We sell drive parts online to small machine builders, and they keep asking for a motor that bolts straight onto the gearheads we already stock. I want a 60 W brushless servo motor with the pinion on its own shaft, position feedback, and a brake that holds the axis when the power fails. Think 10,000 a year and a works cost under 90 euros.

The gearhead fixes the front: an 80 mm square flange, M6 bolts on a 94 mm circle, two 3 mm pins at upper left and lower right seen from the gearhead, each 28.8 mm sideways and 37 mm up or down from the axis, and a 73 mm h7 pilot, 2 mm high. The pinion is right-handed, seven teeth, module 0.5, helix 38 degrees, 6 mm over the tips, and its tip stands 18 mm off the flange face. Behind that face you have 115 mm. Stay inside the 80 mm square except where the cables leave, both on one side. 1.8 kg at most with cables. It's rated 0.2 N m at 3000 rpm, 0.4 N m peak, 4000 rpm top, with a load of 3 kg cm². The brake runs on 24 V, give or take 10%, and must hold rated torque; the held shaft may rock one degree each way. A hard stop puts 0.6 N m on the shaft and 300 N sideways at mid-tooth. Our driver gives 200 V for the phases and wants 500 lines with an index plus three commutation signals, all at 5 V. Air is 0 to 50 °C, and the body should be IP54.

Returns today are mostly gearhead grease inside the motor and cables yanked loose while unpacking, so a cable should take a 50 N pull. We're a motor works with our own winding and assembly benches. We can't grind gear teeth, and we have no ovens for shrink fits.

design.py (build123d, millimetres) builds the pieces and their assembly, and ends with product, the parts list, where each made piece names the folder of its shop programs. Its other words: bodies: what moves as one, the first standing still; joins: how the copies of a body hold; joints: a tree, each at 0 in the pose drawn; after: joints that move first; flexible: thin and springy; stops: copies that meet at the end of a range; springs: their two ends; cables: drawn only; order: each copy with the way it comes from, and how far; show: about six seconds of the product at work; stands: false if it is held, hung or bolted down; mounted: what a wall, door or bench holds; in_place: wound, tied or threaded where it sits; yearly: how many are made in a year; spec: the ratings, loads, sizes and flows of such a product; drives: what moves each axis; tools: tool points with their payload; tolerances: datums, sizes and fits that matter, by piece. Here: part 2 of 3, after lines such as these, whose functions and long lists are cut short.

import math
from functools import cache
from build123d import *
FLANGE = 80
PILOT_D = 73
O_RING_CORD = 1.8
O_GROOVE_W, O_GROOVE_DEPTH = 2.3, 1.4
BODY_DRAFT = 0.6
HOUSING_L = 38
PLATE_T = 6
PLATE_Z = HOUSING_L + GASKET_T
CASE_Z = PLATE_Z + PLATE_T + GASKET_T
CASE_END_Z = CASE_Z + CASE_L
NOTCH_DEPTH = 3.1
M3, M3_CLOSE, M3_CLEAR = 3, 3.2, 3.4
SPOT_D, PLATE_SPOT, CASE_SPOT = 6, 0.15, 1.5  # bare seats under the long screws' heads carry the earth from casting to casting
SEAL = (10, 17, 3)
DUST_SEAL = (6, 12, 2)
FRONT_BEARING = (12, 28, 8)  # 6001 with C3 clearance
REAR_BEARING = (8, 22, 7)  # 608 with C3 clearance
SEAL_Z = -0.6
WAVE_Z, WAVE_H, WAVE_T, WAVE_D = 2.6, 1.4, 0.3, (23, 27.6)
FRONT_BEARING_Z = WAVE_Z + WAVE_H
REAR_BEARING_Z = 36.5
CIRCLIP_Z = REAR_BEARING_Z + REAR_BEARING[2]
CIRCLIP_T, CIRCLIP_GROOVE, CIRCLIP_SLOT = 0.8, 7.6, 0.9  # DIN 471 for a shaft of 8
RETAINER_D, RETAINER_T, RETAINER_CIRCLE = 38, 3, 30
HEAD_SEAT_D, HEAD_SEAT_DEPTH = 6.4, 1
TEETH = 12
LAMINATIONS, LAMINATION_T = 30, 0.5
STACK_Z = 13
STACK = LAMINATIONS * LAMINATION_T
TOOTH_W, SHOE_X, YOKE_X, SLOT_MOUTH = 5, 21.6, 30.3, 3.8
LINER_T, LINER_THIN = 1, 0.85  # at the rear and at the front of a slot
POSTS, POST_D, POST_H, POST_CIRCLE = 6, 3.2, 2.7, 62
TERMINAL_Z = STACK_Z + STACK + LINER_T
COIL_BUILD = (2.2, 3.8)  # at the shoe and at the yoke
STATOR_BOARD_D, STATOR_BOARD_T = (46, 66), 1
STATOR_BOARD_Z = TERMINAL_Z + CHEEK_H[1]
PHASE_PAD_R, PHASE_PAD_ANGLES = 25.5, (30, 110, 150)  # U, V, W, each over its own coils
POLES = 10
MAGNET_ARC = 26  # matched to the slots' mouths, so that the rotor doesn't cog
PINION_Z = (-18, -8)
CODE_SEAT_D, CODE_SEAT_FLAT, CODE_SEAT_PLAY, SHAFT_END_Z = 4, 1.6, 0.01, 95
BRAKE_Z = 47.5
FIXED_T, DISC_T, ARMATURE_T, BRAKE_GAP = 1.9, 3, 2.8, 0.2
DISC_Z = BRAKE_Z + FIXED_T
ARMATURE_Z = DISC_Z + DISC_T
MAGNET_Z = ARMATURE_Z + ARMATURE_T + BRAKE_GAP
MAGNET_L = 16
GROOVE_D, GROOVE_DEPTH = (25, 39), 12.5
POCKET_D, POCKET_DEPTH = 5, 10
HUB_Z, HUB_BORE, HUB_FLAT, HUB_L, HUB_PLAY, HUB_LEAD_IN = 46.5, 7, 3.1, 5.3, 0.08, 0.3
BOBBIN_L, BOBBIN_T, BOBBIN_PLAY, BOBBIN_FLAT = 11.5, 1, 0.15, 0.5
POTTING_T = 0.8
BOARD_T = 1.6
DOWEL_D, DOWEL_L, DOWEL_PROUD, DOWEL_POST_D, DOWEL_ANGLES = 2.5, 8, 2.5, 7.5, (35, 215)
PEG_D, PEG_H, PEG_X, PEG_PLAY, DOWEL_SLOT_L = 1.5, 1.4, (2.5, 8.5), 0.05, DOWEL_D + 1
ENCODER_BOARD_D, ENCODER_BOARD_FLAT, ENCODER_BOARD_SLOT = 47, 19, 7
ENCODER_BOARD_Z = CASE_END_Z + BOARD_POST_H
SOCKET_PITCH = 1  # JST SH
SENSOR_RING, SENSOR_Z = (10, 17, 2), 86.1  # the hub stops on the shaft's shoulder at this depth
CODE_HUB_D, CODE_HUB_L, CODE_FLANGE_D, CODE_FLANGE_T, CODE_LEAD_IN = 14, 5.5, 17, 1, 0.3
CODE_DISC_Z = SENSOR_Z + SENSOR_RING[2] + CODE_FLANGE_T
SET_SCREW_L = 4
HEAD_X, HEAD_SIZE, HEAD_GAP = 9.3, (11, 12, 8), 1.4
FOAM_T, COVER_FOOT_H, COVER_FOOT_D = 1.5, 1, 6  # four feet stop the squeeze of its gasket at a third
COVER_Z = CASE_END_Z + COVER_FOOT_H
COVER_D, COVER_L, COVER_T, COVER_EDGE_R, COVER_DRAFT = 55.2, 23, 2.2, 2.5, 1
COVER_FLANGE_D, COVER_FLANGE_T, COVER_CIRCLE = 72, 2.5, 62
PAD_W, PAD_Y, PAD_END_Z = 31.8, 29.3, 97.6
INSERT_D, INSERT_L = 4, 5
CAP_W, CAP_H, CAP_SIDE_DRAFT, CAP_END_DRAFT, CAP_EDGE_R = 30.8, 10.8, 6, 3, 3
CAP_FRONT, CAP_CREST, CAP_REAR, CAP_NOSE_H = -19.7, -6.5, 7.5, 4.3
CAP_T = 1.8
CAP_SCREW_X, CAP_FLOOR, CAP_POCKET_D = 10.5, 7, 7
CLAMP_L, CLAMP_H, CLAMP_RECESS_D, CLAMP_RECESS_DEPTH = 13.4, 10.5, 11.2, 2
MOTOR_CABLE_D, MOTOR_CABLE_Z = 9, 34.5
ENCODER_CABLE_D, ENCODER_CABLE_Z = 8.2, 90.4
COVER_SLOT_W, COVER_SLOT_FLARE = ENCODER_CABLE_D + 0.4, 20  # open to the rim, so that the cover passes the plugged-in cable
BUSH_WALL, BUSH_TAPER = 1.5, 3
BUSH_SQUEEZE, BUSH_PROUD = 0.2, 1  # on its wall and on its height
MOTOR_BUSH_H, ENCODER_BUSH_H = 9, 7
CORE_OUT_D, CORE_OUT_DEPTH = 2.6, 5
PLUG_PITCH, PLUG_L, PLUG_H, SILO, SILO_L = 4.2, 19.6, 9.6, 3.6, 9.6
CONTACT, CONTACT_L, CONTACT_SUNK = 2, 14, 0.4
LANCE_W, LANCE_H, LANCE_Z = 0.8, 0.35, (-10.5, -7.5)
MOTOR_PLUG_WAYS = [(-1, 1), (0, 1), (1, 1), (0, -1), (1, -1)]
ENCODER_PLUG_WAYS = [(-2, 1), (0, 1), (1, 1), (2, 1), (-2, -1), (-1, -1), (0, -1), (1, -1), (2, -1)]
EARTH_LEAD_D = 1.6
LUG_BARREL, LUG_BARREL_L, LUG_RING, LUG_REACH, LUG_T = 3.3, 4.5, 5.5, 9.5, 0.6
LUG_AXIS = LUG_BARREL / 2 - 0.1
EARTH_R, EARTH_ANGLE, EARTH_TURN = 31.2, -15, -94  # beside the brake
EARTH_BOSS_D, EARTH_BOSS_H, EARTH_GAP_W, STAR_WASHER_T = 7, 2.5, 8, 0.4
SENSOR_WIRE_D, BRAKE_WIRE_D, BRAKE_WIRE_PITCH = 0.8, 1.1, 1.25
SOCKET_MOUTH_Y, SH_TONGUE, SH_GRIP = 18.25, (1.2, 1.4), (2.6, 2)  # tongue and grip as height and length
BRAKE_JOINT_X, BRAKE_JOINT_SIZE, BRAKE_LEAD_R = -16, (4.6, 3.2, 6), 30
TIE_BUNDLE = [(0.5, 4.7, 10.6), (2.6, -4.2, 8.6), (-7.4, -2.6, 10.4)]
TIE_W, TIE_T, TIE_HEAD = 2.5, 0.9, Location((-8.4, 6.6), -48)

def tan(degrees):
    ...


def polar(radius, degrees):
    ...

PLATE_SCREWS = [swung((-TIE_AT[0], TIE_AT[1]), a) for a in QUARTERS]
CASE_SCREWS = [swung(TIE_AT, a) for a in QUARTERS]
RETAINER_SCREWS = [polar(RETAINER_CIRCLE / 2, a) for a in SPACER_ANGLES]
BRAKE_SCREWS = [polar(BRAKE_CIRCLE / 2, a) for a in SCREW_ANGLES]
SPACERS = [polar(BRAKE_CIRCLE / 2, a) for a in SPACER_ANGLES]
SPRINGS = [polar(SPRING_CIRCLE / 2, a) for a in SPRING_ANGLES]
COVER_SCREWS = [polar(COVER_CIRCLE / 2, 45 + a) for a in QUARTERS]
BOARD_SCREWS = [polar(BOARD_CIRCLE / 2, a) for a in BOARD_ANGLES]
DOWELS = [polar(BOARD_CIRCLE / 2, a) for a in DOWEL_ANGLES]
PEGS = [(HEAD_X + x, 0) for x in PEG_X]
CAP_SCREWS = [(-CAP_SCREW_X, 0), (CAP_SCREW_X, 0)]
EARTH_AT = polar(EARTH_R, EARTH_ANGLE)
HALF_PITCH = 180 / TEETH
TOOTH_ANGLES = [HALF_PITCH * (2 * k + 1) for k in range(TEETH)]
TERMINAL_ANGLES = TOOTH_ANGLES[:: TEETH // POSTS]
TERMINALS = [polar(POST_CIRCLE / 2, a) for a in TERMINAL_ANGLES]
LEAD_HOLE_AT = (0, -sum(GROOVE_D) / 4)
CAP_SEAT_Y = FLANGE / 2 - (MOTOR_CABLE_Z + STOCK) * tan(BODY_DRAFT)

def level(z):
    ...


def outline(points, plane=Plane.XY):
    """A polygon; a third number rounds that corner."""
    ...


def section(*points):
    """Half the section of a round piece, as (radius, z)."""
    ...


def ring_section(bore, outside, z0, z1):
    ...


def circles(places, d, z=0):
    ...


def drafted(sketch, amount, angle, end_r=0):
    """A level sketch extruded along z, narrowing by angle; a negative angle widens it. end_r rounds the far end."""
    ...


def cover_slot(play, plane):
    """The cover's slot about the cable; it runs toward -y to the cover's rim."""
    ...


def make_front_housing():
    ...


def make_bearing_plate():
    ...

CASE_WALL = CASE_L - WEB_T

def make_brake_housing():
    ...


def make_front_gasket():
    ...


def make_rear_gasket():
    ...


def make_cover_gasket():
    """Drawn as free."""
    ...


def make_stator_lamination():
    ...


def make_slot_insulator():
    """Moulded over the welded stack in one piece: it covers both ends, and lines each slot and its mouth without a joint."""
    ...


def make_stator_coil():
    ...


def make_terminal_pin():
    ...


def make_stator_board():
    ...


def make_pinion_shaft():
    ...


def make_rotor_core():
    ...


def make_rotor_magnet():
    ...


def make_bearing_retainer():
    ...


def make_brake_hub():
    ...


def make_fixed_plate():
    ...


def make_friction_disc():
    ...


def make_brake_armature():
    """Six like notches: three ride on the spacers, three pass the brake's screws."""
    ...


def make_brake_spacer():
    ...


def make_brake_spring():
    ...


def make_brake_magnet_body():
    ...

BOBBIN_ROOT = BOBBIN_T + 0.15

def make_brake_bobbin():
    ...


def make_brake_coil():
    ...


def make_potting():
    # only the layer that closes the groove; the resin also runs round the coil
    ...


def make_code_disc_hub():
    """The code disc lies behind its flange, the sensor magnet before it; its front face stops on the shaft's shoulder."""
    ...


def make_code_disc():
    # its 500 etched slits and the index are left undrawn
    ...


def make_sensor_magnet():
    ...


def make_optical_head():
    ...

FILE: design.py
def make_encoder_board():
    with BuildPart() as board:
        with BuildSketch():
            Circle(ENCODER_BOARD_D / 2)
            with Locations((0, ENCODER_BOARD_FLAT)):
                Rectangle(ENCODER_BOARD_D, ENCODER_BOARD_D, align=(Align.CENTER, Align.MIN), mode=Mode.SUBTRACT)
            with Locations((-ENCODER_BOARD_D / 2, 0)):  # the slot lets it slide in beside the shaft
                SlotCenterToCenter(ENCODER_BOARD_D, ENCODER_BOARD_SLOT, mode=Mode.SUBTRACT)
            with Locations(*BOARD_SCREWS):
                Circle(M3_CLOSE / 2, mode=Mode.SUBTRACT)
            with Locations(*PEGS):
                Circle((PEG_D + PEG_PLAY) / 2, mode=Mode.SUBTRACT)
            with Locations(DOWELS[0]):  # a hole at the dowel beside the head, a slot at the other
                Circle((DOWEL_D + PEG_PLAY) / 2, mode=Mode.SUBTRACT)
            with Locations(DOWELS[1]):
                SlotOverall(DOWEL_SLOT_L, DOWEL_D + PEG_PLAY, rotation=DOWEL_ANGLES[1], mode=Mode.SUBTRACT)
        extrude(amount=BOARD_T)
    return board.part


PAD_L = PAD_END_Z - COVER_Z
PAD_CABLE = ENCODER_CABLE_Z - COVER_Z


@cache
def cover_room():
    """The inside of the encoder cover: a cup, and a hump under the clamp's pad with a ledge for each insert."""
    r, half = COVER_D / 2 - COVER_T, PAD_W / 2 - COVER_T
    deep, roof, ledge = COVER_L - COVER_T, PAD_Y - COVER_T, PAD_Y - INSERT_L - 0.2
    with BuildPart() as room:
        revolve(section((0, 0), (r, 0), (r - deep * tan(COVER_DRAFT), deep, 1), (0, deep)), axis=Axis.Z)
        add(drafted(outline([(-half, 10), (half, 10), (half, roof, 0.8), (-half, roof, 0.8)]), PAD_CABLE - INSERT_D, COVER_DRAFT))
        inner, step = half - 0.2, CAP_SCREW_X - INSERT_D
        add(drafted(outline([(-inner, 11), (inner, 11), (inner, ledge, 0.8), (step, ledge), (step - 1, roof - 0.2), (1 - step, roof - 0.2), (-step, ledge), (-inner, ledge, 0.8)],
                            level(PAD_CABLE - INSERT_D)), PAD_L - COVER_T - PAD_CABLE + INSERT_D, COVER_DRAFT))
    return room.part


def flange_notch(reach):
    """The mouth of the cover's slot, flared out through its flange."""
    half, flare = COVER_SLOT_W / 2, reach * tan(COVER_SLOT_FLARE)
    return outline([(-half, PAD_Y), (half, PAD_Y), (half + flare, PAD_Y + reach), (-half - flare, PAD_Y + reach)])


def cable_way():
    """The slot through the clamp's pad."""
    with BuildPart() as way:
        extrude(cover_slot(0, Plane((0, PAD_Y, PAD_CABLE), x_dir=(1, 0, 0), z_dir=(0, -1, 0))), amount=2 * COVER_T)
    return way.part


def make_encoder_cover():
    r, half = COVER_D / 2, PAD_W / 2
    top = Plane.XZ.offset(-PAD_Y)
    with BuildPart() as cover:
        revolve(section((0, 0), (COVER_FLANGE_D / 2, 0), (COVER_FLANGE_D / 2 - 0.1, COVER_FLANGE_T), (r, COVER_FLANGE_T),
                        (r - (COVER_L - COVER_FLANGE_T) * tan(COVER_DRAFT), COVER_L, COVER_EDGE_R), (0, COVER_L)), axis=Axis.Z)
        # the flat pad for the cable clamp
        extrude(outline([(-half - 0.1, 1), (half + 0.1, 1), (half - 0.2, PAD_L, 1), (0.2 - half, PAD_L, 1)], top), amount=PAD_Y - 10, dir=(0, -1, 0))
        add(cover_room(), mode=Mode.SUBTRACT)
        add(drafted(circles(COVER_SCREWS, COVER_FOOT_D), -COVER_FOOT_H, 3))
        extrude(circles(COVER_SCREWS, M3_CLEAR, -COVER_FOOT_H), amount=COVER_FOOT_H + COVER_FLANGE_T, mode=Mode.SUBTRACT)
        add(cable_way(), mode=Mode.SUBTRACT)
        extrude(flange_notch(COVER_FLANGE_D / 2 - PAD_Y), amount=COVER_FLANGE_T, dir=(0, 0, 1), mode=Mode.SUBTRACT)
        with BuildSketch(top):
            with Locations(*[(x, PAD_CABLE) for x, _ in CAP_SCREWS]):
                Circle(INSERT_D / 2)
        extrude(amount=INSERT_L + 2.5, mode=Mode.SUBTRACT)
    return cover.part


# ---------------------------------------------------------------- cable outlets, each about its cable, z up


def cap_end_view(high):
    half, top = CAP_W / 2, CAP_W / 2 - high * tan(CAP_SIDE_DRAFT)
    return outline([(-half, 0), (half, 0), (top, high, CAP_EDGE_R), (-top, high, CAP_EDGE_R)], Plane.XZ)


def cap_pockets():
    """Pockets for the screw heads, open toward the sides."""
    with BuildSketch(level(CAP_FLOOR)) as sketch:
        with Locations(*[(1.5 * x, y) for x, y in CAP_SCREWS]):
            SlotCenterToCenter(CAP_SCREW_X, CAP_POCKET_D)
    return sketch.sketch


def bush_seat(cable, high):
    r = cable / 2 + BUSH_WALL
    return section((0, 0), (r, 0), (r - high * tan(BUSH_TAPER), high), (0, high))


def core_outs(half_length):
    with BuildSketch() as sketch:
        with GridLocations(2 * CAP_SCREW_X - 1, 2 * (half_length - 1.5) - CORE_OUT_D + 0.4, 2, 2):
            SlotOverall(2.2 * CORE_OUT_D, CORE_OUT_D - 0.4)
    return sketch.sketch


@cache
def cap_room():
    """The hollow under the cap's slope."""
    half, front = CAP_W / 2 - CAP_T, CAP_FRONT + CAP_T
    with BuildPart() as room:
        add(drafted(outline([(-half, front, 2), (half, front, 2), (half, -CAP_REAR, 2), (-half, -CAP_REAR, 2)]), CAP_H - CAP_T, CAP_SIDE_DRAFT))
        extrude(outline([(CAP_FRONT, 0), (CAP_CREST, 0), (CAP_CREST, CAP_H - CAP_T - 0.3), (CAP_FRONT, CAP_NOSE_H - CAP_T - 0.4)], Plane.YZ), amount=CAP_W, both=True, mode=Mode.INTERSECT)
    return room.part


def make_motor_cable_cap():
    with BuildPart() as cap:
        extrude(outline([(CAP_FRONT, 0), (CAP_REAR, 0), (CAP_REAR - CAP_H * tan(CAP_END_DRAFT), CAP_H, 0.6), (CAP_CREST, CAP_H),
                         (CAP_FRONT + CAP_NOSE_H * tan(CAP_SIDE_DRAFT), CAP_NOSE_H)], Plane.YZ), amount=CAP_W, both=True)
        extrude(cap_end_view(CAP_H), amount=CAP_W, both=True, mode=Mode.INTERSECT)
        add(cap_room(), mode=Mode.SUBTRACT)
        revolve(bush_seat(MOTOR_CABLE_D, MOTOR_BUSH_H), axis=Axis.Z, mode=Mode.SUBTRACT)
        extrude(circles([(0, 0)], MOTOR_CABLE_D + 0.6), amount=CAP_H, mode=Mode.SUBTRACT)
        add(drafted(cap_pockets(), CAP_H - CAP_FLOOR + 1, -1.5), mode=Mode.SUBTRACT)
        add(drafted(circles(CAP_SCREWS, M3_CLEAR, CAP_FLOOR), -CAP_FLOOR, -0.6), mode=Mode.SUBTRACT)
        extrude(core_outs(CAP_REAR), amount=CORE_OUT_DEPTH, taper=1.5, mode=Mode.SUBTRACT)
    return cap.part


def make_encoder_cable_clamp():
    half, top = CLAMP_L / 2, CLAMP_L / 2 - CLAMP_H * tan(1)
    hole = ENCODER_CABLE_D + 0.2
    with BuildPart() as clamp:
        extrude(outline([(-half, 0), (half, 0), (top, CLAMP_H), (-top, CLAMP_H)], Plane.YZ), amount=CAP_W, both=True)
        extrude(cap_end_view(CLAMP_H), amount=CAP_W, both=True, mode=Mode.INTERSECT)
        # a recess round the cable, with four ribs that grip it
        with BuildSketch(level(CLAMP_H)):
            Circle(CLAMP_RECESS_D / 2)
            Rectangle(CLAMP_L, 1.2, mode=Mode.SUBTRACT)
            Rectangle(1.2, CLAMP_L, mode=Mode.SUBTRACT)
        extrude(amount=-CLAMP_RECESS_DEPTH, mode=Mode.SUBTRACT)
        revolve(bush_seat(ENCODER_CABLE_D, ENCODER_BUSH_H), axis=Axis.Z, mode=Mode.SUBTRACT)
        add(drafted(circles([(0, 0)], hole, ENCODER_BUSH_H), CLAMP_H - ENCODER_BUSH_H, -1), mode=Mode.SUBTRACT)
        add(drafted(cap_pockets(), CLAMP_H - CAP_FLOOR + 1, -1.5), mode=Mode.SUBTRACT)
        add(drafted(circles(CAP_SCREWS, M3_CLEAR, CAP_FLOOR), -CAP_FLOOR, -0.6), mode=Mode.SUBTRACT)
        extrude(core_outs(half + 0.2), amount=CORE_OUT_DEPTH, taper=1.5, mode=Mode.SUBTRACT)
    return clamp.part


def bush_section(cable, high):
    """Drawn as free: the cap's cone and roof squeeze it onto the housing and into the jacket, which seals and relieves the cable."""
    r, high = cable / 2 + BUSH_WALL + BUSH_SQUEEZE, high + BUSH_PROUD
    return section((cable / 2, 0), (r, 0), (r - high * tan(BUSH_TAPER), high), (cable / 2, high))


def make_motor_cable_bush():
    with BuildPart() as bush:
        revolve(bush_section(MOTOR_CABLE_D, MOTOR_BUSH_H), axis=Axis.Z)
    return bush.part


def make_encoder_cable_bush():
    """Its tongue fills the cover's slot, and bears on the cover's gasket."""
    with BuildPart() as bush:
        extrude(cover_slot(BUSH_SQUEEZE / 2, Plane.XY), amount=-COVER_T)
        split(bisect_by=Plane.XZ.offset(COVER_T), keep=Keep.TOP)
        extrude(circles([(0, 0)], ENCODER_CABLE_D), amount=-COVER_T, mode=Mode.SUBTRACT)
        revolve(bush_section(ENCODER_CABLE_D, ENCODER_BUSH_H), axis=Axis.Z)
    return bush.part


# ---------------------------------------------------------------- standard parts


def make_pan_screw(length):  # ISO 7045 M3
    with BuildPart() as screw:
        revolve(section((0, -length), (M3 / 2 - 0.35, -length), (M3 / 2, 0.35 - length), (M3 / 2, 0), (2.8, 0), (2.8, 1.75, 0.7), (1.4, 2.4, 2), (0, 2.4)), axis=Axis.Z)
        for plane in (Plane.XZ, Plane.YZ):
            extrude(outline([(-1.6, 2.5), (-0.4, 0.7), (0.4, 0.7), (1.6, 2.5)], plane), amount=0.35, both=True, mode=Mode.SUBTRACT)
    return screw.part


def make_cap_screw(length):  # ISO 4762 M3
    with BuildPart() as screw:
        revolve(section((0, -length), (M3 / 2 - 0.35, -length), (M3 / 2, 0.35 - length), (M3 / 2, 0), (2.75, 0), (2.75, 2.7), (2.5, 3), (0, 3)), axis=Axis.Z)
        with BuildSketch(level(3)):
            RegularPolygon(1.25, 6, major_radius=False)
        extrude(amount=-1.6, mode=Mode.SUBTRACT)
    return screw.part


def make_set_screw():  # ISO 4026 M3
    with BuildPart() as screw:
        revolve(section((0, -SET_SCREW_L), (1.1, -SET_SCREW_L), (M3 / 2, 0.4 - SET_SCREW_L), (M3 / 2, 0), (0, 0)), axis=Axis.Z)
        with BuildSketch():
            RegularPolygon(0.75, 6, major_radius=False)
        extrude(amount=-1.2, mode=Mode.SUBTRACT)
    return screw.part


def make_dowel():  # ISO 2338
    with BuildPart() as dowel:
        Cylinder(DOWEL_D / 2, DOWEL_L, align=(Align.CENTER, Align.CENTER, Align.MIN))
        chamfer(dowel.edges().filter_by(GeomType.CIRCLE), 0.3)
    return dowel.part


def make_insert():
    with BuildPart() as insert:
        revolve(ring_section(M3, INSERT_D, -INSERT_L, 0), axis=Axis.Z)
    return insert.part


def race_d(bearing):
    return bearing[0] + 0.32 * (bearing[1] - bearing[0])


def ball_track(bearing, play):
    bore, outside, wide = bearing
    with BuildSketch(Plane.XZ) as sketch:
        with Locations(((bore + outside) / 4, wide / 2)):
            Circle(0.14 * (outside - bore) + play)
    return sketch.sketch


def make_inner_ring(bearing):
    bore, _, wide = bearing
    with BuildPart() as ring:
        revolve(section((bore / 2, 0, 0.3), (race_d(bearing) / 2, 0), (race_d(bearing) / 2, wide), (bore / 2, wide, 0.3)), axis=Axis.Z)
        revolve(ball_track(bearing, 0.02), axis=Axis.Z, mode=Mode.SUBTRACT)
    return ring.part


def make_outer_ring(bearing):
    """With its balls and both seals, which lie back from the faces."""
    _, outside, wide = bearing
    r, lip, inner = outside / 2, outside / 2 - 2, race_d(bearing) / 2 + 0.05
    with BuildPart() as ring:
        revolve(section((inner, 0.3), (lip, 0.3), (lip, 0), (r, 0, 0.3), (r, wide, 0.3), (lip, wide), (lip, wide - 0.3), (inner, wide - 0.3)), axis=Axis.Z)
        revolve(ball_track(bearing, 0), axis=Axis.Z)
    return ring.part


def make_wave_washer():
    wave = (WAVE_H - WAVE_T) / 2
    rims = [Edge.make_spline([(*polar(d / 2, a), wave + polar(wave, 3 * a)[0]) for a in range(0, 360, 10)], periodic=True) for d in WAVE_D]
    with BuildPart() as washer:
        extrude(Face.make_surface_from_curves(*rims), amount=WAVE_T, dir=(0, 0, 1))
    return washer.part


def make_circlip():  # DIN 471, 8 x 0.8
    inner, lug = CIRCLIP_GROOVE / 2, 3.2
    with BuildPart() as clip:
        with BuildSketch():
            with Locations((0, 0.3)):
                Circle(inner + 1.2)
            with Locations((0, -0.6 * inner)):
                Rectangle(6.6, inner + lug, align=(Align.CENTER, Align.MAX))
            Circle(inner + lug, mode=Mode.INTERSECT)
            Circle(inner, mode=Mode.SUBTRACT)
            Rectangle(1.8, inner + 2 * lug, align=(Align.CENTER, Align.MAX), mode=Mode.SUBTRACT)
            with Locations((-2.1, -5.4), (2.1, -5.4)):
                Circle(0.6, mode=Mode.SUBTRACT)
        extrude(amount=CIRCLIP_T)
    return clip.part


def make_shaft_seal():
    """Its open side looks toward the gearhead's grease."""
    lip, rim, wide = SEAL[0] / 2, SEAL[1] / 2, SEAL[2]
    with BuildPart() as seal:
        revolve(section((rim - 1.2, 0), (rim - 0.2, 0), (rim, 0.4), (rim, wide), (lip + 0.9, wide), (lip - 0.15, 0.7), (lip + 0.4, 0.1), (lip + 1.1, 0.1),
                        (lip + 1.5, wide - 1, 0.3), (rim - 1.2, wide - 1, 0.3)), axis=Axis.Z)
    return seal.part


def make_dust_seal():
    """Its open side looks toward the brake."""
    lip, rim, wide = DUST_SEAL[0] / 2, DUST_SEAL[1] / 2, DUST_SEAL[2]
    with BuildPart() as seal:
        revolve(section((rim - 0.9, 0), (rim - 0.2, 0), (rim, 0.4), (rim, wide), (lip + 0.7, wide), (lip - 0.1, 0.6), (lip + 0.3, 0.1), (lip + 0.8, 0.1),
                        (lip + 1.2, wide - 0.8), (rim - 0.9, wide - 0.8)), axis=Axis.Z)
    return seal.part


def make_o_ring():
    """Drawn as stretched round the pilot."""
    with BuildPart() as ring:
        Torus((PILOT_D + O_RING_CORD) / 2, O_RING_CORD / 2)
    return ring.part


def way_at(column, row):
    return column * PLUG_PITCH, row * PLUG_PITCH / 2


def make_plug(columns):
    """The mating face lies on z = 0 and the latch on +y; every other pair of silos is keyed by two bevels."""
    ways = [(c - columns // 2, row) for c in range(columns) for row in (-1, 1)]
    wide, s, top = columns * PLUG_PITCH + 1.2, SILO / 2, PLUG_H / 2
    with BuildPart() as plug:
        with Locations((0, 0, -PLUG_L)):
            Box(wide, PLUG_H, PLUG_L - SILO_L, align=(Align.CENTER, Align.CENTER, Align.MIN))
            Box(wide, PLUG_H + 1.4, 1.2, align=(Align.CENTER, Align.CENTER, Align.MIN))
        with BuildSketch():
            for column, row in ways:
                with Locations(way_at(column, row)):
                    if ((column + columns // 2 + 1) // 2 % 2 == 0) == (row > 0):
                        Polygon((-s, s), (-s, 1 - s), (1 - s, -s), (s - 1, -s), (s, 1 - s), (s, s), align=None)
                    else:
                        RectangleRounded(SILO, SILO, 0.3)
        extrude(amount=-SILO_L)
        # the latch rocks on a web, with its hook in front and its thumb pad behind
        extrude(outline([(top, -12), (top, -10.5), (top + 1.9, -10.5), (top + 1.9, -4.2), (top + 0.7, -4.2), (top + 0.7, -3), (top + 2.4, -0.8), (top + 3.4, -1.6),
                         (top + 3.4, -15.5), (top + 3.9, -15.8), (top + 3.9, -17.8), (top + 1.9, -17.8), (top + 1.9, -12)], Plane.YZ), amount=2.2, both=True)
        with BuildSketch():
            with Locations(*[way_at(*w) for w in ways]):
                Rectangle(CONTACT, CONTACT)
        extrude(amount=-PLUG_L, mode=Mode.SUBTRACT)
        with BuildSketch(level(-PLUG_L)):
            with Locations(*[way_at(*w) for w in ways]):
                Rectangle(SILO - 0.2, SILO - 0.2)
        extrude(amount=PLUG_L - CONTACT_L, mode=Mode.SUBTRACT)
        with BuildSketch(level(LANCE_Z[0] - CONTACT_SUNK)):  # pockets for the contacts' lances
            with Locations(*[way_at(*w) for w in ways]):
                Rectangle(CONTACT + 2 * LANCE_H, LANCE_W + 0.1)
        extrude(amount=LANCE_Z[1] - LANCE_Z[0], mode=Mode.SUBTRACT)
    return plug.part


def make_socket_contact():  # a square tube with two lances
    with BuildPart() as contact:
        Box(CONTACT, CONTACT, CONTACT_L, align=(Align.CENTER, Align.CENTER, Align.MAX))
        Box(CONTACT - 0.7, CONTACT - 0.7, CONTACT_L / 2, align=(Align.CENTER, Align.CENTER, Align.MAX), mode=Mode.SUBTRACT)
        half = CONTACT / 2
        extrude(outline([(-half - LANCE_H, LANCE_Z[0]), (half + LANCE_H, LANCE_Z[0]), (half, LANCE_Z[1]), (-half, LANCE_Z[1])], Plane.XZ), amount=LANCE_W / 2, both=True)
    return contact.part


def make_sh_plug(ways):
    """Its shoulder lies on z = 0; the wires enter along -z."""
    with BuildPart() as plug:
        Box(ways * SOCKET_PITCH + 0.4, *SH_TONGUE, align=(Align.CENTER, Align.CENTER, Align.MAX))
        Box(ways * SOCKET_PITCH + 2, *SH_GRIP, align=(Align.CENTER, Align.CENTER, Align.MIN))
        with Locations((0, 0, SH_GRIP[1])), GridLocations(SOCKET_PITCH, 0, ways, 1):
            Hole(SENSOR_WIRE_D / 2, SH_GRIP[1] + 1)
    return plug.part

def make_brake_connector():
    """Socket and plug as mated; a bevelled corner keys them."""
    wide, high, long = BRAKE_JOINT_SIZE
    x, y = wide / 2 - 0.4, high / 2 - 0.4
    with BuildPart() as connector:
        Box(wide, high, long, align=(Align.CENTER, Align.CENTER, Align.MAX))
        extrude(outline([(-x, -y), (x, -y), (x, y - 0.5), (x - 0.5, y), (-x, y)]), amount=long, dir=(0, 0, 1))
        for end in (-long, long - 2):
            extrude(circles([(-BRAKE_WIRE_PITCH / 2, 0), (BRAKE_WIRE_PITCH / 2, 0)], BRAKE_WIRE_D, end), amount=2, mode=Mode.SUBTRACT)
    return connector.part


def make_cable_tie():
    with BuildSketch() as bundle:
        for x, y, d in TIE_BUNDLE:
            with Locations((x, y)):
                Circle(d / 2)
        make_hull()
    with BuildPart() as tie:
        extrude(offset(bundle.sketch, TIE_T, mode=Mode.PRIVATE), amount=TIE_W / 2, both=True)
        with Locations(TIE_HEAD):
            Box(3.8, 4.4, 4.4)
            Box(1.2, 4.4, TIE_W + 0.2, mode=Mode.SUBTRACT)
        extrude(bundle.sketch, amount=2 * TIE_W, both=True, mode=Mode.SUBTRACT)
    return tie.part


def make_ring_terminal():
    """The barrel lies along x; the ring takes an M3 screw."""
    with BuildPart() as terminal:
        with BuildSketch(Plane.YZ):
            Circle(LUG_BARREL / 2)
            Circle(EARTH_LEAD_D / 2, mode=Mode.SUBTRACT)
        extrude(amount=LUG_BARREL_L)
        with BuildSketch(level(-LUG_AXIS)):
            with Locations((LUG_BARREL_L + 1, 0)):
                Rectangle(LUG_BARREL_L, 2)
            with Locations((LUG_REACH, 0)):
                Circle(LUG_RING / 2)
                Circle(M3_CLOSE / 2, mode=Mode.SUBTRACT)
        extrude(amount=LUG_T)
    return terminal.part


def make_star_washer():  # DIN 6797 A for M3, pressed flat
    with BuildPart() as washer:
        with BuildSketch():
            Circle(3)
            Circle(M3_CLOSE / 2, mode=Mode.SUBTRACT)
            with PolarLocations(3, 6):
                Rectangle(1.4, 1.2, mode=Mode.SUBTRACT)
        extrude(amount=STAR_WASHER_T)
    return washer.part


# ---------------------------------------------------------------- places

AXIS_H = FLANGE / 2
MOTOR = Location(Plane(origin=(0, 0, AXIS_H), x_dir=(-1, 0, 0), z_dir=(0, 1, 0)))
CAP = Location((0, MOTOR_CABLE_Z, AXIS_H + CAP_SEAT_Y), (-BODY_DRAFT, 0, 0))
CLAMP = Location((0, ENCODER_CABLE_Z, AXIS_H + PAD_Y))
MOTOR_PLUG = Location((31.8, 50.2, 142.3), (27, 38, -118))
ENCODER_PLUG = Location((11.7, 31.9, 125.7), (81, 18, -10))
CABLE_TIE = Location((3, 71, 105), (68, 10, 0))
RING_TERMINAL = Location((-58, 35, 43.5), (-12, -22, 20))
BOBBIN_Z = MAGNET_Z + GROOVE_DEPTH - BOBBIN_L
BRAKE_JOINT_Z = MAGNET_Z + MAGNET_L + BRAKE_JOINT_SIZE[1] / 2
EARTH_Z = PLATE_Z + PLATE_T + STAR_WASHER_T
EARTH_LUG = MOTOR * Location((*EARTH_AT, EARTH_Z), (0, 0, EARTH_TURN)) * Pos(-LUG_REACH, 0, LUG_AXIS)


def at(z, place=(0, 0), turn=0):
    return MOTOR * Location((*place, z), (0, 0, turn))


def spot(x, y, z):
    """A point of the motor's frame, in the product's."""
    return [-x, z, AXIS_H + y]


def plug_spot(plug, way, z):
    return list((plug * Location((*way_at(*way), z))).position)


def cable(d, finish, points, heading=None):
    """A cable through points. heading is its direction at the first, or at each; else it runs from one neighbour toward the other."""
    ways = [Vector(*points[min(k + 1, len(points) - 1)]) - Vector(*points[max(k - 1, 0)]) for k in range(len(points))]
    for k, way in enumerate(heading if heading and isinstance(heading[0], list) else [heading] * bool(heading)):
        ways[k] = Vector(*way)
    return {"d": d, "finish": finish, "through": [["frame", [round(v, 2) for v in p], [round(v, 3) for v in w.normalized()]] for p, w in zip(points, ways)]}


UP, DOWN, REAR, FRONT, LEFT = [0, 0, 1], [0, 0, -1], [0, 1, 0], [0, -1, 0], [-1, 0, 0]
MOTOR_CABLE = [(0, MOTOR_CABLE_Z, 80), (0, MOTOR_CABLE_Z, 91), (-3, 30, 103), (-9, 22, 110.5), (-22, 9, 112.5), (-39, -3, 102.5), (-54, -11.5, 81), (-66, -7, 55), (-71, 3, 38.5),
               (-71, 16, 28), (-68, 30, 22.5), (-62, 48, 21.5), (-55, 66, 25), (-48, 84, 33), (-38, 98, 50), (-25.6, 100.5, 69.8), (-13.8, 92.4, 87), (-5, 82.5, 99.5), (5, 71.5, 111), (10, 66, 118)]
ENCODER_CABLE = [(0, ENCODER_CABLE_Z, 68), (0, ENCODER_CABLE_Z, 80), (2, 85, 91), (5, 74, 99), (6.5, 57, 105), (7, 35, 107), (3, 17, 103), (-5, 8.5, 97.5), (-15, 7.5, 90),
                 (-26.6, 11.4, 82.2), (-40, 14, 68.5), (-53, 16, 56.5), (-64, 21, 44), (-69, 32, 34), (-67, 47, 32), (-60, 63, 37), (-48.6, 77.5, 49.5), (-33.6, 87, 64.7), (-19.5, 85, 80),
                 (-12.5, 78, 90.5), (-6, 71, 100), (0, 64, 111)]
EARTH_LEAD = [(8.5, 65, 117), (7.5, 58, 116), (4.5, 49, 114), (1, 39, 115.5), (-5.5, 29.5, 116.3), (-14.5, 22.5, 115), (-27, 15, 110.5), (-42, 6, 97), (-55, 4, 81), (-65, 7, 66), (-72, 13, 55),
              (-72, 21, 47), (-66, 29, 43.5)]


PHASE_COLOURS, BRAKE_COLOURS = ("blue", "purple", "grey"), ("orange", "white")
SIGNAL_COLOURS = ("red", "black", "white", "green", "blue", "brown", "orange", "yellow")
SOCKET_Y, SOCKET_Z = SOCKET_MOUTH_Y - 1, ENCODER_BOARD_Z + BOARD_T + 1.45


def phase_cores():
    """From the motor cable's jacket over the back of the stator board to its three pads."""
    back = STATOR_BOARD_Z + STATOR_BOARD_T
    runs = ([(1.6, 35.6, 33.8), (4.6, 29, 37.2), (11.5, 23.6, 39.6), (18, 17, 39.4)],
            [(0, 35.6, 33.8), (-0.9, 29.4, 36.2), (-4.6, 25.4, 38.4)],
            [(-1.6, 35.6, 33.8), (-5.6, 30.2, 37.4), (-12.5, 25, 39.8), (-18.4, 17.4, 39.4)])
    for run, pad, colour in zip(runs, PHASE_PAD_ANGLES, PHASE_COLOURS):
        points = [(run[0][0], CAP_SEAT_Y + MOTOR_BUSH_H / 2, run[0][2]), *run, (*polar(PHASE_PAD_R, pad), back)]
        yield cable(1.4, f"{colour} plastic", [spot(*p) for p in points], DOWN)


def winding_leads():
    """Each phase: its pin, two neighbouring coils, a crossover on the front end turns, the two coils opposite, and a pin of the star point."""
    edge, rear, front = HALF_PITCH - 2, STACK_Z + STACK + 1.8, STACK_Z - LINER_T - sum(COIL_BUILD) / 2 - 0.2
    wrap = (TERMINAL_Z + POST_H + STATOR_BOARD_Z) / 2
    for phase in range(3):
        first = TERMINAL_ANGLES[phase]
        runs = []
        for a in (first, first + 180):
            runs.append([(POST_CIRCLE / 2, a - 1.5, wrap), (YOKE_X - LINER_T, a - 2.6, wrap)])
            runs.append([(YOKE_X - 0.4, a + edge, rear), (YOKE_X + 1, a + HALF_PITCH, rear), (YOKE_X - 0.4, a + 2 * HALF_PITCH - edge, rear)])
        start, lane = first + 2 * HALF_PITCH + edge, SHOE_X + 2.4 + 0.6 * phase
        runs.append([(lane, start, front + 2.4), *[(lane, start + a, front) for a in range(10, 180, 20)], (lane, start + 180, front + 2.4)])
        for run in runs:
            yield cable(0.4, "copper", [spot(*polar(r, a), z) for r, a, z in run])


def brake_leads():
    """From the same jacket through the bearing plate and over the brake to their connector, and from there into its coil."""
    back, crimp, z = MAGNET_Z + MAGNET_L, BRAKE_JOINT_SIZE[2] - 2, BRAKE_JOINT_Z
    for dx, colour in zip((-BRAKE_WIRE_PITCH / 2, BRAKE_WIRE_PITCH / 2), BRAKE_COLOURS):
        x, coil_y = BRAKE_JOINT_X + dx, LEAD_HOLE_AT[1] + dx
        supply = [(dx - 1, CAP_SEAT_Y + 1, 35.8), (dx - 1, 35.6, 36), (dx - 1, BRAKE_LEAD_R, 41.5), (dx - 1, BRAKE_LEAD_R, BRAKE_Z), (x, 25.8, back - 3), (x, 21, z + 0.4), (x, crimp + 4, z),
                  (x, crimp, z)]
        winding = [(x, -crimp, z), (x, coil_y + 6, z), (x + 6, coil_y, z + 0.6), (-4.4, coil_y, z + 0.6), (0, coil_y, back - 2.2), (0, coil_y, BOBBIN_Z + BOBBIN_L - BOBBIN_ROOT)]
        yield cable(BRAKE_WIRE_D, f"{colour} plastic", [spot(*p) for p in supply], [DOWN, DOWN, REAR, REAR, REAR, DOWN, DOWN, DOWN])
        yield cable(BRAKE_WIRE_D, f"{colour} plastic", [spot(*p) for p in winding], [DOWN, DOWN, LEFT, LEFT, FRONT, FRONT])


def signal_cores():
    """From the encoder cable's jacket to the nine-way socket; the last is the shield's drain."""
    for k, colour in enumerate((*SIGNAL_COLOURS, "grey")):
        x, (dx, dz) = (4 - k) * SOCKET_PITCH, polar(1.8, 20 * k)
        points = [(dx, PAD_Y + 1, ENCODER_CABLE_Z - dz), (dx, PAD_Y - 1.5, ENCODER_CABLE_Z - dz), (x, SOCKET_MOUTH_Y + SH_GRIP[1], SOCKET_Z), (x, SOCKET_Y, SOCKET_Z)]
        yield cable(SENSOR_WIRE_D, f"{colour} plastic", [spot(*p) for p in points], [DOWN] * 4)


def plug_cores(plug, ways, jacket, colours):
    """From a jacket's end into the crimps of its plug."""
    for way, colour in zip(ways, colours):
        out = plug.z_axis.direction
        start = Vector(*jacket[-1]) + (Vector(*plug_spot(plug, way, 0)) - plug.position) * 0.25
        points = [list(start), plug_spot(plug, way, -PLUG_L), plug_spot(plug, way, -CONTACT_L - CONTACT_SUNK)]
        yield cable(1.3, f"{colour} plastic", points, [list(Vector(*jacket[-1]) - Vector(*jacket[-2])), list(out), list(out)])


def earth_core():
    """Its two ends, outside the motor cable's jacket."""
    round_brake = [(*polar(r, a), z) for r, a, z in ((31.6, 87, 37.3), (29.8, 86, 41.5), (30, 85, 46), (30.2, 76, 51.5), (30.5, 55, 52.5), (30.7, 32, 51.6), (30.8, 14, 48.2))]
    inside = [spot(*p) for p in ((1.4, CAP_SEAT_Y + 1, 35.8), (1.4, 36.5, 35.9), *round_brake)]
    for run, lug in ((EARTH_LEAD, RING_TERMINAL), (inside, EARTH_LUG)):
        yield cable(EARTH_LEAD_D, "#2f6b4a plastic", run + [list((lug * Pos(x, 0, 0)).position) for x in (0, LUG_BARREL_L)])


def harness():
    return [
        cable(MOTOR_CABLE_D, "black rubber", MOTOR_CABLE, [UP, UP]),
        cable(ENCODER_CABLE_D, "black rubber", ENCODER_CABLE, [UP, UP]),
        *earth_core(), *phase_cores(), *winding_leads(), *brake_leads(), *signal_cores(),
        *plug_cores(MOTOR_PLUG, MOTOR_PLUG_WAYS, MOTOR_CABLE, PHASE_COLOURS + BRAKE_COLOURS),
        *plug_cores(ENCODER_PLUG, ENCODER_PLUG_WAYS, ENCODER_CABLE, (*SIGNAL_COLOURS, "grey")),
    ]


def copies(name, count):
    return [f"{name}-{k + 1}" for k in range(count)]


def put(*names, way=REAR, travel=60):
    return {"put": list(names), "from": list(way), "travel": travel}


if __name__ == "__main__":
    lamination, coil, pin, magnet = make_stator_lamination(), make_stator_coil(), make_terminal_pin(), make_rotor_magnet()
    screw_6, screw_8, screw_10, screw_12 = make_pan_screw(6), make_pan_screw(8), make_pan_screw(10), make_pan_screw(12)
    screw_35, dowel = make_cap_screw(35), make_dowel()
    spacer, spring, insert, contact, lug = make_brake_spacer(), make_brake_spring(), make_insert(), make_socket_contact(), make_ring_terminal()
    assembly = Compound(children=[
        at(0) * make_front_housing(),  # Front housing-1
        at(O_GROOVE_DEPTH - O_RING_CORD / 2) * make_o_ring(),  # Pilot O-ring-1
        at(SEAL_Z) * make_shaft_seal(),  # Shaft seal-1
        at(WAVE_Z) * make_wave_washer(),  # Wave washer-1
        *[at(STACK_Z + k * LAMINATION_T) * lamination for k in range(LAMINATIONS)],  # Stator lamination
        at(STACK_Z) * make_slot_insulator(),  # Slot insulator-1
        *[at(STACK_Z + STACK / 2, turn=a) * coil for a in TOOTH_ANGLES],  # Stator coil
        *[at(TERMINAL_Z, p) * pin for p in TERMINALS],  # Terminal pin
        at(STATOR_BOARD_Z) * make_stator_board(),  # Stator board-1
        at(0) * make_pinion_shaft(),  # Pinion shaft-1
        at(STACK_Z) * make_rotor_core(),  # Rotor core-1
        *[at(STACK_Z, turn=360 * k / POLES - MAGNET_ARC / 2) * magnet for k in range(POLES)],  # Rotor magnet
        at(FRONT_BEARING_Z) * make_inner_ring(FRONT_BEARING),  # Front bearing inner ring-1
        at(FRONT_BEARING_Z) * make_outer_ring(FRONT_BEARING),  # Front bearing outer ring-1
        at(REAR_BEARING_Z) * make_inner_ring(REAR_BEARING),  # Rear bearing inner ring-1
        at(REAR_BEARING_Z) * make_outer_ring(REAR_BEARING),  # Rear bearing outer ring-1
        at(CIRCLIP_Z) * make_circlip(),  # Circlip-1
        at(REAR_BEARING_Z - RETAINER_T) * make_bearing_retainer(),  # Bearing retainer-1
        at(HOUSING_L) * make_front_gasket(),  # Front gasket-1
        at(PLATE_Z) * make_bearing_plate(),  # Bearing plate-1
        at(PLATE_Z + PLATE_T, EARTH_AT) * make_star_washer(),  # Earth lock washer-1
        EARTH_LUG * lug,  # Earth lug-1
        at(EARTH_Z + LUG_T, EARTH_AT) * screw_6,  # Earth screw-1
        *[at(PLATE_Z + PLATE_T - HEAD_SEAT_DEPTH, p) * screw_10 for p in RETAINER_SCREWS],  # Retainer screw, thread lock
        *[at(PLATE_Z + PLATE_T - NOTCH_DEPTH - PLATE_SPOT, p) * screw_35 for p in PLATE_SCREWS],  # Plate screw, thread lock
        at(HUB_Z) * make_brake_hub(),  # Brake hub-1
        at(BRAKE_Z) * make_fixed_plate(),  # Brake fixed plate-1
        at(DISC_Z) * make_friction_disc(),  # Friction disc-1
        at(ARMATURE_Z) * make_brake_armature(),  # Brake armature-1
        *[at(DISC_Z, p) * spacer for p in SPACERS],  # Brake spacer
        *[at(ARMATURE_Z + ARMATURE_T, p) * spring for p in SPRINGS],  # Brake spring
        at(MAGNET_Z) * make_brake_magnet_body(),  # Brake magnet body-1
        at(BOBBIN_Z, turn=180) * make_brake_bobbin(),  # Brake bobbin-1
        at(BOBBIN_Z) * make_brake_coil(),  # Brake coil-1
        at(BOBBIN_Z - POTTING_T) * make_potting(),  # Potting resin-1
        *[at(BRAKE_Z, p) * Rot(180, 0, 0) * screw_12 for p in SPACERS],  # Spacer screw, thread lock
        *[at(DISC_Z, p) * screw_8 for p in BRAKE_SCREWS],  # Brake screw, thread lock
        at(BRAKE_JOINT_Z, (BRAKE_JOINT_X, 0)) * Rot(90, 0, 0) * make_brake_connector(),  # Brake connector-1
        at(PLATE_Z + PLATE_T) * make_rear_gasket(),  # Rear gasket-1
        at(CASE_Z) * make_brake_housing(),  # Brake housing-1
        at(CASE_Z + CASE_WALL) * make_dust_seal(),  # Dust seal-1
        *[at(CASE_END_Z - NOTCH_DEPTH - CASE_SPOT, p) * screw_35 for p in CASE_SCREWS],  # Body screw, thread lock
        at(CODE_DISC_Z) * make_code_disc_hub(),  # Code disc hub-1
        at(CODE_DISC_Z) * make_code_disc(),  # Code disc-1
        at(SENSOR_Z) * make_sensor_magnet(),  # Sensor magnet-1
        at(CODE_DISC_Z + CODE_HUB_L / 2, (0, CODE_SEAT_FLAT + SET_SCREW_L)) * Rot(-90, 0, 0) * make_set_screw(),  # Set screw, thread lock-1
        at(ENCODER_BOARD_Z) * make_encoder_board(),  # Encoder board-1
        at(ENCODER_BOARD_Z + BOARD_T, (HEAD_X, 0)) * make_optical_head(),  # Optical encoder head-1
        *[at(ENCODER_BOARD_Z + BOARD_T, p) * screw_6 for p in BOARD_SCREWS],  # Board screw, thread lock
        *[at(ENCODER_BOARD_Z + DOWEL_PROUD - DOWEL_L, p) * dowel for p in DOWELS],  # Dowel
        at(SOCKET_Z, (0, SOCKET_MOUTH_Y)) * Rot(-90, 0, 0) * make_sh_plug(len(ENCODER_PLUG_WAYS)),  # Signal plug-1
        at(CASE_END_Z) * make_cover_gasket(),  # Cover gasket-1
        at(COVER_Z) * make_encoder_cover(),  # Encoder cover-1
        *[CLAMP * Pos(*p) * insert for p in CAP_SCREWS],  # Insert
        *[at(COVER_Z + COVER_FLANGE_T, p) * screw_8 for p in COVER_SCREWS],  # Cover screw, thread lock
        CAP * make_motor_cable_bush(),  # Motor cable bush-1
        CAP * make_motor_cable_cap(),  # Motor cable cap-1
        CLAMP * make_encoder_cable_bush(),  # Encoder cable bush-1
        CLAMP * make_encoder_cable_clamp(),  # Encoder cable clamp-1
        *[Pos(seat.position) * Pos(*p, CAP_FLOOR) * screw_12 for seat in (CAP, CLAMP) for p in CAP_SCREWS],  # Cap screw, thread lock
        MOTOR_PLUG * make_plug(3),  # Motor plug-1
        ENCODER_PLUG * make_plug(5),  # Encoder plug-1
        *[MOTOR_PLUG * Pos(*way_at(*w), -CONTACT_SUNK) * contact for w in MOTOR_PLUG_WAYS],  # Socket contact
        *[ENCODER_PLUG * Pos(*way_at(*w), -CONTACT_SUNK) * contact for w in ENCODER_PLUG_WAYS],  # Socket contact
        RING_TERMINAL * lug,  # Ring terminal-1
        CABLE_TIE * make_cable_tie(),  # Cable tie-1
    ])

PAINT, PLASTIC = "#31323a paint", "#242426 plastic"
LAMS, COILS, MAGNETS, PINS_IN = copies("Stator lamination", LAMINATIONS), copies("Stator coil", TEETH), copies("Rotor magnet", POLES), copies("Terminal pin", POSTS)
CONTACTS = copies("Socket contact", len(MOTOR_PLUG_WAYS + ENCODER_PLUG_WAYS))
MOTOR_CONTACTS, ENCODER_CONTACTS = CONTACTS[: len(MOTOR_PLUG_WAYS)], CONTACTS[len(MOTOR_PLUG_WAYS):]


def fit(d, z, size, position=None):
    return {"at": [d / 2, 0, z], "size": size} | ({"position": position} if position else {})


def thickness(place, t, band):
    """A flat piece, measured from its front face."""
    return {"datums": [[*place, 0]], "features": [{"at": [*place, t], "place": band}]}


def behind(plug):
    return [round(v, 4) for v in -plug.z_axis.direction]


product = {
    "name": "Brushless servo motor, 60 W, 80 mm flange, with pinion shaft, brake and encoder",
    "yearly": 10000,
    "pieces": {
        "Front housing": {"folder": "front_housing", "material": "aluminium A380", "finish": PAINT},  # the flange face is turned after painting, and is bare
        "Bearing plate": {"folder": "bearing_plate", "material": "aluminium A380", "finish": PAINT},
        "Brake housing": {"folder": "brake_housing", "material": "aluminium A380", "finish": PAINT},
        "Front gasket": {"folder": "front_gasket", "material": "card", "finish": "#b9a488 fibre"},  # both seams: oil-proof fibre jointing, drawn as clamped
        "Rear gasket": {"folder": "rear_gasket", "material": "card", "finish": "#b9a488 fibre"},
        "Cover gasket": {"folder": "cover_gasket", "material": "foam", "finish": "black rubber"},  # closed-cell EPDM
        "Stator lamination": {"folder": "stator_lamination", "material": "electrical steel M400-50A", "finish": "grey steel"},
        "Slot insulator": {"folder": "slot_insulator", "material": "PBT-GF30 V0", "finish": "black plastic"},
        "Stator board": {"folder": "stator_board", "material": "FR4", "finish": "green"},
        "Pinion shaft": {"folder": "pinion_shaft", "material": "alloy steel 42CrMo4", "finish": "#54473c steel"},
        "Rotor core": {"folder": "rotor_core", "material": "sintered steel", "finish": "grey steel"},
        "Bearing retainer": {"folder": "bearing_retainer", "material": "structural steel S355", "finish": "zinc steel"},
        "Brake hub": {"folder": "brake_hub", "material": "sintered steel", "finish": "grey steel"},
        "Brake fixed plate": {"folder": "brake_fixed_plate", "material": "steel DC01", "finish": "nickel"},
        "Friction disc": {"folder": "friction_disc", "material": "bakelite", "finish": "#5a4632 plastic"},  # a fibre-filled phenolic lining with a friction of 0.3 or more
        "Brake armature": {"folder": "brake_armature", "material": "steel DC01", "finish": "nickel"},
        "Brake spacer": {"folder": "brake_spacer", "material": "free-cutting steel 11SMnPb30", "finish": "zinc steel"},
        "Brake spring": {"folder": "brake_spring", "material": "spring steel", "finish": "steel"},
        "Brake magnet body": {"folder": "brake_magnet_body", "material": "sintered steel", "finish": "blackened steel"},  # soft iron powder without carbon
        "Brake bobbin": {"folder": "brake_bobbin", "material": "PA6-GF30", "finish": "white plastic"},
        "Code disc hub": {"folder": "code_disc_hub", "material": "aluminium 6061-T6", "finish": "aluminium"},
        "Encoder board": {"folder": "encoder_board", "material": "FR4", "finish": "green"},
        "Encoder cover": {"folder": "encoder_cover", "material": "PBT-GF30 V0", "finish": PLASTIC},
        "Motor cable cap": {"folder": "motor_cable_cap", "material": "PBT-GF30 V0", "finish": PLASTIC},
        "Encoder cable clamp": {"folder": "encoder_cable_clamp", "material": "PBT-GF30 V0", "finish": PLASTIC},
        "Motor cable bush": {"folder": "motor_cable_bush", "material": "rubber NBR", "finish": "black rubber"},
        "Encoder cable bush": {"folder": "encoder_cable_bush", "material": "rubber NBR", "finish": "black rubber"},
        "Stator coil": {"bought": "enamelled copper wire 0.4, grade 2, 75 turns", "material": "copper", "finish": "copper", "grams": 5.2},
        "Terminal pin": {"bought": "knurled terminal pin 1.2 x 6.5, tinned brass", "material": "brass", "finish": "tin", "grams": 0.06},
        "Rotor magnet": {"bought": "neodymium arc magnet N38SH, 3 x 8.8 x 15, magnetised parallel", "material": "neodymium", "finish": "nickel", "grams": 2.8},
        "Sensor magnet": {"bought": "bonded ferrite ring magnet, 10 poles on its face, 17 x 10 x 2", "material": "ferrite", "finish": "dark grey", "grams": 1.1},
        "Brake coil": {"bought": "enamelled copper wire 0.17, 1100 turns, brake coil 24 V 7 W", "material": "copper", "finish": "copper", "grams": 23},
        "Potting resin": {"bought": "epoxy potting resin", "material": "epoxy", "finish": "black plastic", "grams": 2},
        "Code disc": {"bought": "etched steel encoder code disc, 500 lines and index, 25.4 x 14", "material": "stainless steel", "finish": "stainless steel", "grams": 0.5},
        "Optical encoder head": {"bought": "transmissive optical encoder module, 500 lines, A B Z, 5 V 20 mA", "material": "plastic", "finish": "black plastic", "grams": 1.5},
        "Front bearing inner ring": {"bought": "BEARING 6001"},
        "Front bearing outer ring": {"bought": "BEARING 6001"},
        "Rear bearing inner ring": {"bought": "BEARING 608"},
        "Rear bearing outer ring": {"bought": "BEARING 608"},
        "Wave washer": {"bought": "wave spring washer for bearing 6001, 27.6 x 23 x 0.3, 40 N", "material": "spring steel", "finish": "bright steel", "grams": 0.43, "flexible": True},
        "Circlip": {"bought": "shaft circlip DIN 471 8 x 0.8, groove 7.6 x 0.9", "material": "spring steel", "finish": "blackened spring steel", "grams": 0.24, "flexible": True},
        "Shaft seal": {"bought": "rotary shaft seal 10 x 17 x 3, type G, nbr", "material": "rubber", "finish": "black rubber", "grams": 0.9},
        "Dust seal": {"bought": "rotary shaft seal 6 x 12 x 2, type G, nbr", "material": "rubber", "finish": "black rubber", "grams": 0.3},
        "Pilot O-ring": {"bought": "ORING 72x1.8"},
        "Retainer screw, thread lock": {"bought": "ISO7045 M3x10"},
        "Plate screw, thread lock": {"bought": "ISO4762 M3x35", "finish": "blackened steel"},
        "Board screw, thread lock": {"bought": "ISO7045 M3x6"},
        "Cover screw, thread lock": {"bought": "ISO7045 M3x8", "finish": "blackened steel"},
        "Cap screw, thread lock": {"bought": "ISO7045 M3x12", "finish": "blackened steel"},
        "Body screw, thread lock": {"bought": "ISO4762 M3x35", "finish": "blackened steel"},
        "Brake screw, thread lock": {"bought": "ISO7045 M3x8", "finish": "blackened steel"},
        "Spacer screw, thread lock": {"bought": "ISO7045 M3x12", "finish": "blackened steel"},
        "Set screw, thread lock": {"bought": "ISO4026 M3x4"},
        "Dowel": {"bought": "ISO2338 2.5x8"},
        "Insert": {"bought": "INSERT M3x5"},
        "Motor plug": {"bought": "Mini-Fit Jr. receptacle plug housing, 6 ways, 600 V 9 A", "material": "nylon", "finish": "#f0e8e2 plastic", "grams": 1.5},
        "Encoder plug": {"bought": "Mini-Fit Jr. receptacle plug housing, 10 ways, 600 V 9 A", "material": "nylon", "finish": "#f0e8e2 plastic", "grams": 2.4},
        "Socket contact": {"bought": "Mini-Fit Jr. crimp socket contact, tinned brass, 9 A", "material": "brass", "finish": "#6b6450 steel", "grams": 0.13},
        "Signal plug": {"bought": "JST SHR-09V-S plug, 9 ways, 50 V 1 A", "material": "nylon", "finish": "white plastic", "grams": 0.15},
        "Brake connector": {"bought": "wire-to-wire plug and socket, 2 ways, pitch 1.25, 125 V 1 A", "material": "nylon", "finish": "white plastic", "grams": 0.2},
        "Earth screw": {"bought": "ISO7045 M3x6"},
        "Earth lock washer": {"bought": "toothed lock washer DIN 6797 A, M3", "material": "spring steel", "finish": "zinc steel", "grams": 0.05},
        "Earth lug": {"bought": "crimp ring terminal 1.25-3, tinned copper", "material": "copper", "finish": "tin", "grams": 0.4},
        "Ring terminal": {"bought": "crimp ring terminal 1.25-3, tinned copper", "material": "copper", "finish": "tin", "grams": 0.4},
        "Cable tie": {"bought": "cable tie 2.5 x 100, nylon, 80 N", "material": "pa66", "finish": "black plastic", "grams": 0.3, "flexible": True},
    },
    "bodies": {
        "frame": ["Front housing-1"],
        # the friction disc turns with the hub, but floats along its teeth by the brake's gap
        "rotor": ["Pinion shaft-1", "Rotor core-1", *MAGNETS, "Sensor magnet-1", "Front bearing inner ring-1", "Rear bearing inner ring-1", "Circlip-1", "Brake hub-1",
                  "Friction disc-1", "Code disc hub-1", "Code disc-1", "Set screw, thread lock-1"],
        "armature": ["Brake armature-1"],
    },
    "joins": [
        ["Pilot O-ring-1", "Front housing-1", "press"],  # it is stretched round the pilot, and the gearhead squeezes it
        ["Shaft seal-1", "Front housing-1", "press"],
        ["Dust seal-1", "Brake housing-1", "press"],
        *[[a, b, "weld"] for a, b in zip(LAMS, LAMS[1:])],  # four laser seams along the pack, in its grooves
        *[["Slot insulator-1", name, "overmould"] for name in LAMS],
        *[[name, "Front housing-1", "glue"] for name in LAMS],  # retaining compound for 175 C; the shoulder stops the stack, and the key carries the torque
        *[[name, "Slot insulator-1", "tie"] for name in COILS],
        *[[name, "Slot insulator-1", "press"] for name in PINS_IN],  # by their knurl; the coils' ends are wrapped round them and soldered
        *[[name, "Stator board-1", "solder"] for name in PINS_IN],
        ["Rotor core-1", "Pinion shaft-1", "press"],
        *[[name, "Rotor core-1", "glue"] for name in MAGNETS],
        ["Front bearing inner ring-1", "Pinion shaft-1", "press"],
        ["Rear bearing inner ring-1", "Pinion shaft-1", "press"],
        ["Circlip-1", "Pinion shaft-1", "snap"],
        ["Brake hub-1", "Pinion shaft-1", "glue"],  # retaining compound takes up the play; the flat carries the torque
        ["Brake coil-1", "Brake bobbin-1", "tie"],
        ["Potting resin-1", "Brake magnet body-1", "glue"],
        ["Potting resin-1", "Brake bobbin-1", "glue"],
        ["Brake connector-1", "Brake magnet body-1", "glue"],
        ["Code disc-1", "Code disc hub-1", "glue"],
        ["Sensor magnet-1", "Code disc hub-1", "glue"],
        *[[name, "Brake housing-1", "press"] for name in copies("Dowel", len(DOWELS))],
        ["Optical encoder head-1", "Encoder board-1", "solder"],
        *[[name, "Encoder cover-1", "press"] for name in copies("Insert", 2)],  # their knurl is melted in
        *[[name, "Motor plug-1", "snap"] for name in MOTOR_CONTACTS],
        *[[name, "Encoder plug-1", "snap"] for name in ENCODER_CONTACTS],
        # contacts, lugs and the signal plug are crimped on their cores, and that plug holds in its socket by a friction lock
    ],
    "joints": [
        {"name": "brake", "type": "slide", "on": "frame", "moves": "armature", "at": spot(0, 0, ARMATURE_Z), "axis": REAR, "range": [0, BRAKE_GAP]},
        {"name": "rotor", "type": "hinge", "on": "frame", "moves": "rotor", "at": spot(0, 0, STACK_Z), "axis": REAR, "after": {"brake": BRAKE_GAP}},
    ],
    "stops": [
        {"joint": "brake", "at": 0, "between": ["Brake armature-1", "Friction disc-1"]},
        {"joint": "brake", "at": BRAKE_GAP, "between": ["Brake armature-1", "Brake magnet body-1"]},
    ],
    "springs": [{"copy": name, "from": ["frame", spot(*p, MAGNET_Z + POCKET_DEPTH)], "to": ["armature", spot(*p, MAGNET_Z - BRAKE_GAP)]}
                for name, p in zip(copies("Brake spring", len(SPRINGS)), SPRINGS)],
    "drives": [
        {"joint": "rotor", "by": ["Stator coil-1", "Rotor core-1"], "rated": 0.2, "peak": 0.4, "speed": 24000, "brake": True},  # 60 W at 3000 rpm; the top speed is 4000 rpm
    ],
    # Every rail comes from the driver, which stands in a cabinet of its own with the mains fuse, the current limit and the overload trip; the plugs' contacts bear 9 A.
    # Phases U, V, W: its bridge, 200 V, 0.56 A rated and 1.1 A peak; motor plug, motor cable, stator board, twelve coils in star.
    # Brake: its brake output with surge suppressor, 24 V 0.28 A; motor plug, motor cable, two leads insulated for 300 V and their connector to the brake coil.
    # Sensors: 5 V 50 mA; encoder plug, encoder cable, encoder board with the optical head and the three Hall latches.
    # A, B, Z and the three Hall signals go back to its inputs the same way, inside a shield.
    # Earth: the green lead's free lug goes under the machine's earth screw, and its other lug earths the bearing plate; the long screws pass it on to both housings.
    # Stop: the driver's stop input cuts the phases and the brake's supply, and the springs then hold the shaft.
    "cables": harness(),
    "order": [
        put("Front housing-1"),
        {"group": "stator", "steps": [
            *[put(name, travel=10) for name in LAMS],  # the die stacks them on a mandrel, where they are welded, and the pack is handled as one
            put("Slot insulator-1"),  # moulded over the pack
            put(*PINS_IN, travel=15),
            {"put": COILS, "in_place": "wound"},
            put("Stator board-1", travel=15),  # the motor cable is soldered to it here, and goes into the housing's open slot
        ]},
        put("@stator"),
        put("Shaft seal-1"),
        put("Wave washer-1"),
        put("Front gasket-1", travel=20),
        {"group": "rotor", "steps": [
            put("Pinion shaft-1"),
            put("Rotor core-1", travel=90),  # the press nest holds a rib in line with the shaft's flats, which times the poles to the sensor magnet
            put(*MAGNETS, travel=90),  # each is bonded against the same side of its rib, which spaces the poles evenly
            put("Front bearing inner ring-1", "Front bearing outer ring-1", way=FRONT, travel=40),
            put("Bearing retainer-1", travel=70),
            put("Rear bearing inner ring-1", "Rear bearing outer ring-1", travel=70),
            put("Circlip-1"),
            put("Bearing plate-1", travel=70),
            put(*copies("Retainer screw, thread lock", 3), travel=20),
        ]},
        put("@rotor", travel=70),  # on a guide; the earth and brake leads go through the plate's window 30 short of home, before the magnets reach the stack
        put(*copies("Plate screw, thread lock", 4)),
        *[put(name, travel=15) for name in ("Earth lock washer-1", "Earth lug-1", "Earth screw-1")],
        put("Brake hub-1"),
        # the brake is built pole face up, screwed shut and tested as a unit; its disc is centred on a mandrel
        {"group": "brake", "steps": [
            put("Brake magnet body-1"),
            {"group": "wound bobbin", "steps": [put("Brake bobbin-1"), {"put": ["Brake coil-1"], "in_place": "wound"}]},
            put("@wound bobbin", way=FRONT, travel=20),
            {"put": ["Potting resin-1"], "in_place": "poured"},
            put(*copies("Brake spring", 3), way=FRONT, travel=20),
            put("Brake armature-1", way=FRONT, travel=20),
            put(*copies("Brake spacer", 3), way=FRONT, travel=20),
            put("Friction disc-1", way=FRONT, travel=20),
            put("Brake fixed plate-1", way=FRONT, travel=20),
            put(*copies("Spacer screw, thread lock", 3), way=FRONT, travel=20),
        ]},
        put("@brake"),
        put(*copies("Brake screw, thread lock", 3), travel=40),
        put("Brake connector-1", travel=15),  # its two halves come on their leads and are plugged together here
        put("Rear gasket-1"),
        {"group": "case", "steps": [put("Brake housing-1"), put("Dust seal-1", way=FRONT, travel=40)]},
        put("@case"),
        put(*copies("Body screw, thread lock", 4)),
        put("Cover gasket-1", travel=30),
        # the ring is magnetised on its hub, in a fixture that keys on the set screw's hole
        {"group": "code wheel", "steps": [put("Code disc hub-1"), put("Code disc-1", travel=15), put("Sensor magnet-1", way=FRONT, travel=15)]},
        put("@code wheel", travel=20),
        put("Set screw, thread lock-1", way=UP, travel=15),
        {"group": "encoder", "steps": [put("Encoder board-1"), put("Optical encoder head-1", travel=15)]},
        put("@encoder", way=LEFT),
        put(*copies("Dowel", len(DOWELS)), travel=20),
        put(*copies("Board screw, thread lock", 2), travel=20),
        put("Signal plug-1", way=UP, travel=10),  # in the open; bush and clamp wait further up the jacket, and the cover's slot passes the cable
        {"group": "cover", "steps": [put("Encoder cover-1"), put(*copies("Insert", 2), way=UP, travel=10)]},
        put("@cover", travel=30),
        put(*copies("Cover screw, thread lock", 4), travel=35),
        put("Motor cable bush-1", "Encoder cable bush-1", way=UP, travel=15),
        put("Motor cable cap-1", "Encoder cable clamp-1", way=UP, travel=15),

        put(*copies("Cap screw, thread lock", 4), way=UP, travel=15),  # the thread lock also seals their through holes
        put("Motor plug-1", way=UP, travel=30),
        put(*MOTOR_CONTACTS, way=behind(MOTOR_PLUG), travel=20),
        put("Encoder plug-1", way=FRONT, travel=30),
        put(*ENCODER_CONTACTS, way=behind(ENCODER_PLUG), travel=20),
        put("Ring terminal-1", way=UP, travel=15),
        {"put": ["Cable tie-1"], "in_place": "tied"},
        put("Pilot O-ring-1", way=FRONT, travel=25),
    ],
    "show": [
        {"move": {"brake": BRAKE_GAP}, "seconds": 0.5},
        {"move": {"rotor": 1080}, "seconds": 3},
        {"move": {"rotor": 720}, "seconds": 2},
        {"move": {"brake": 0}, "seconds": 0.5},
    ],
    "stands": False,
    "mounted": ["Front housing-1"],
    "tools": [{"on": "Pinion shaft-1", "at": spot(0, 0, sum(PINION_Z) / 2), "payload_kg": 0}],  # it carries no weight: its load is 0.2 N m and an inertia of 3 kg cm2
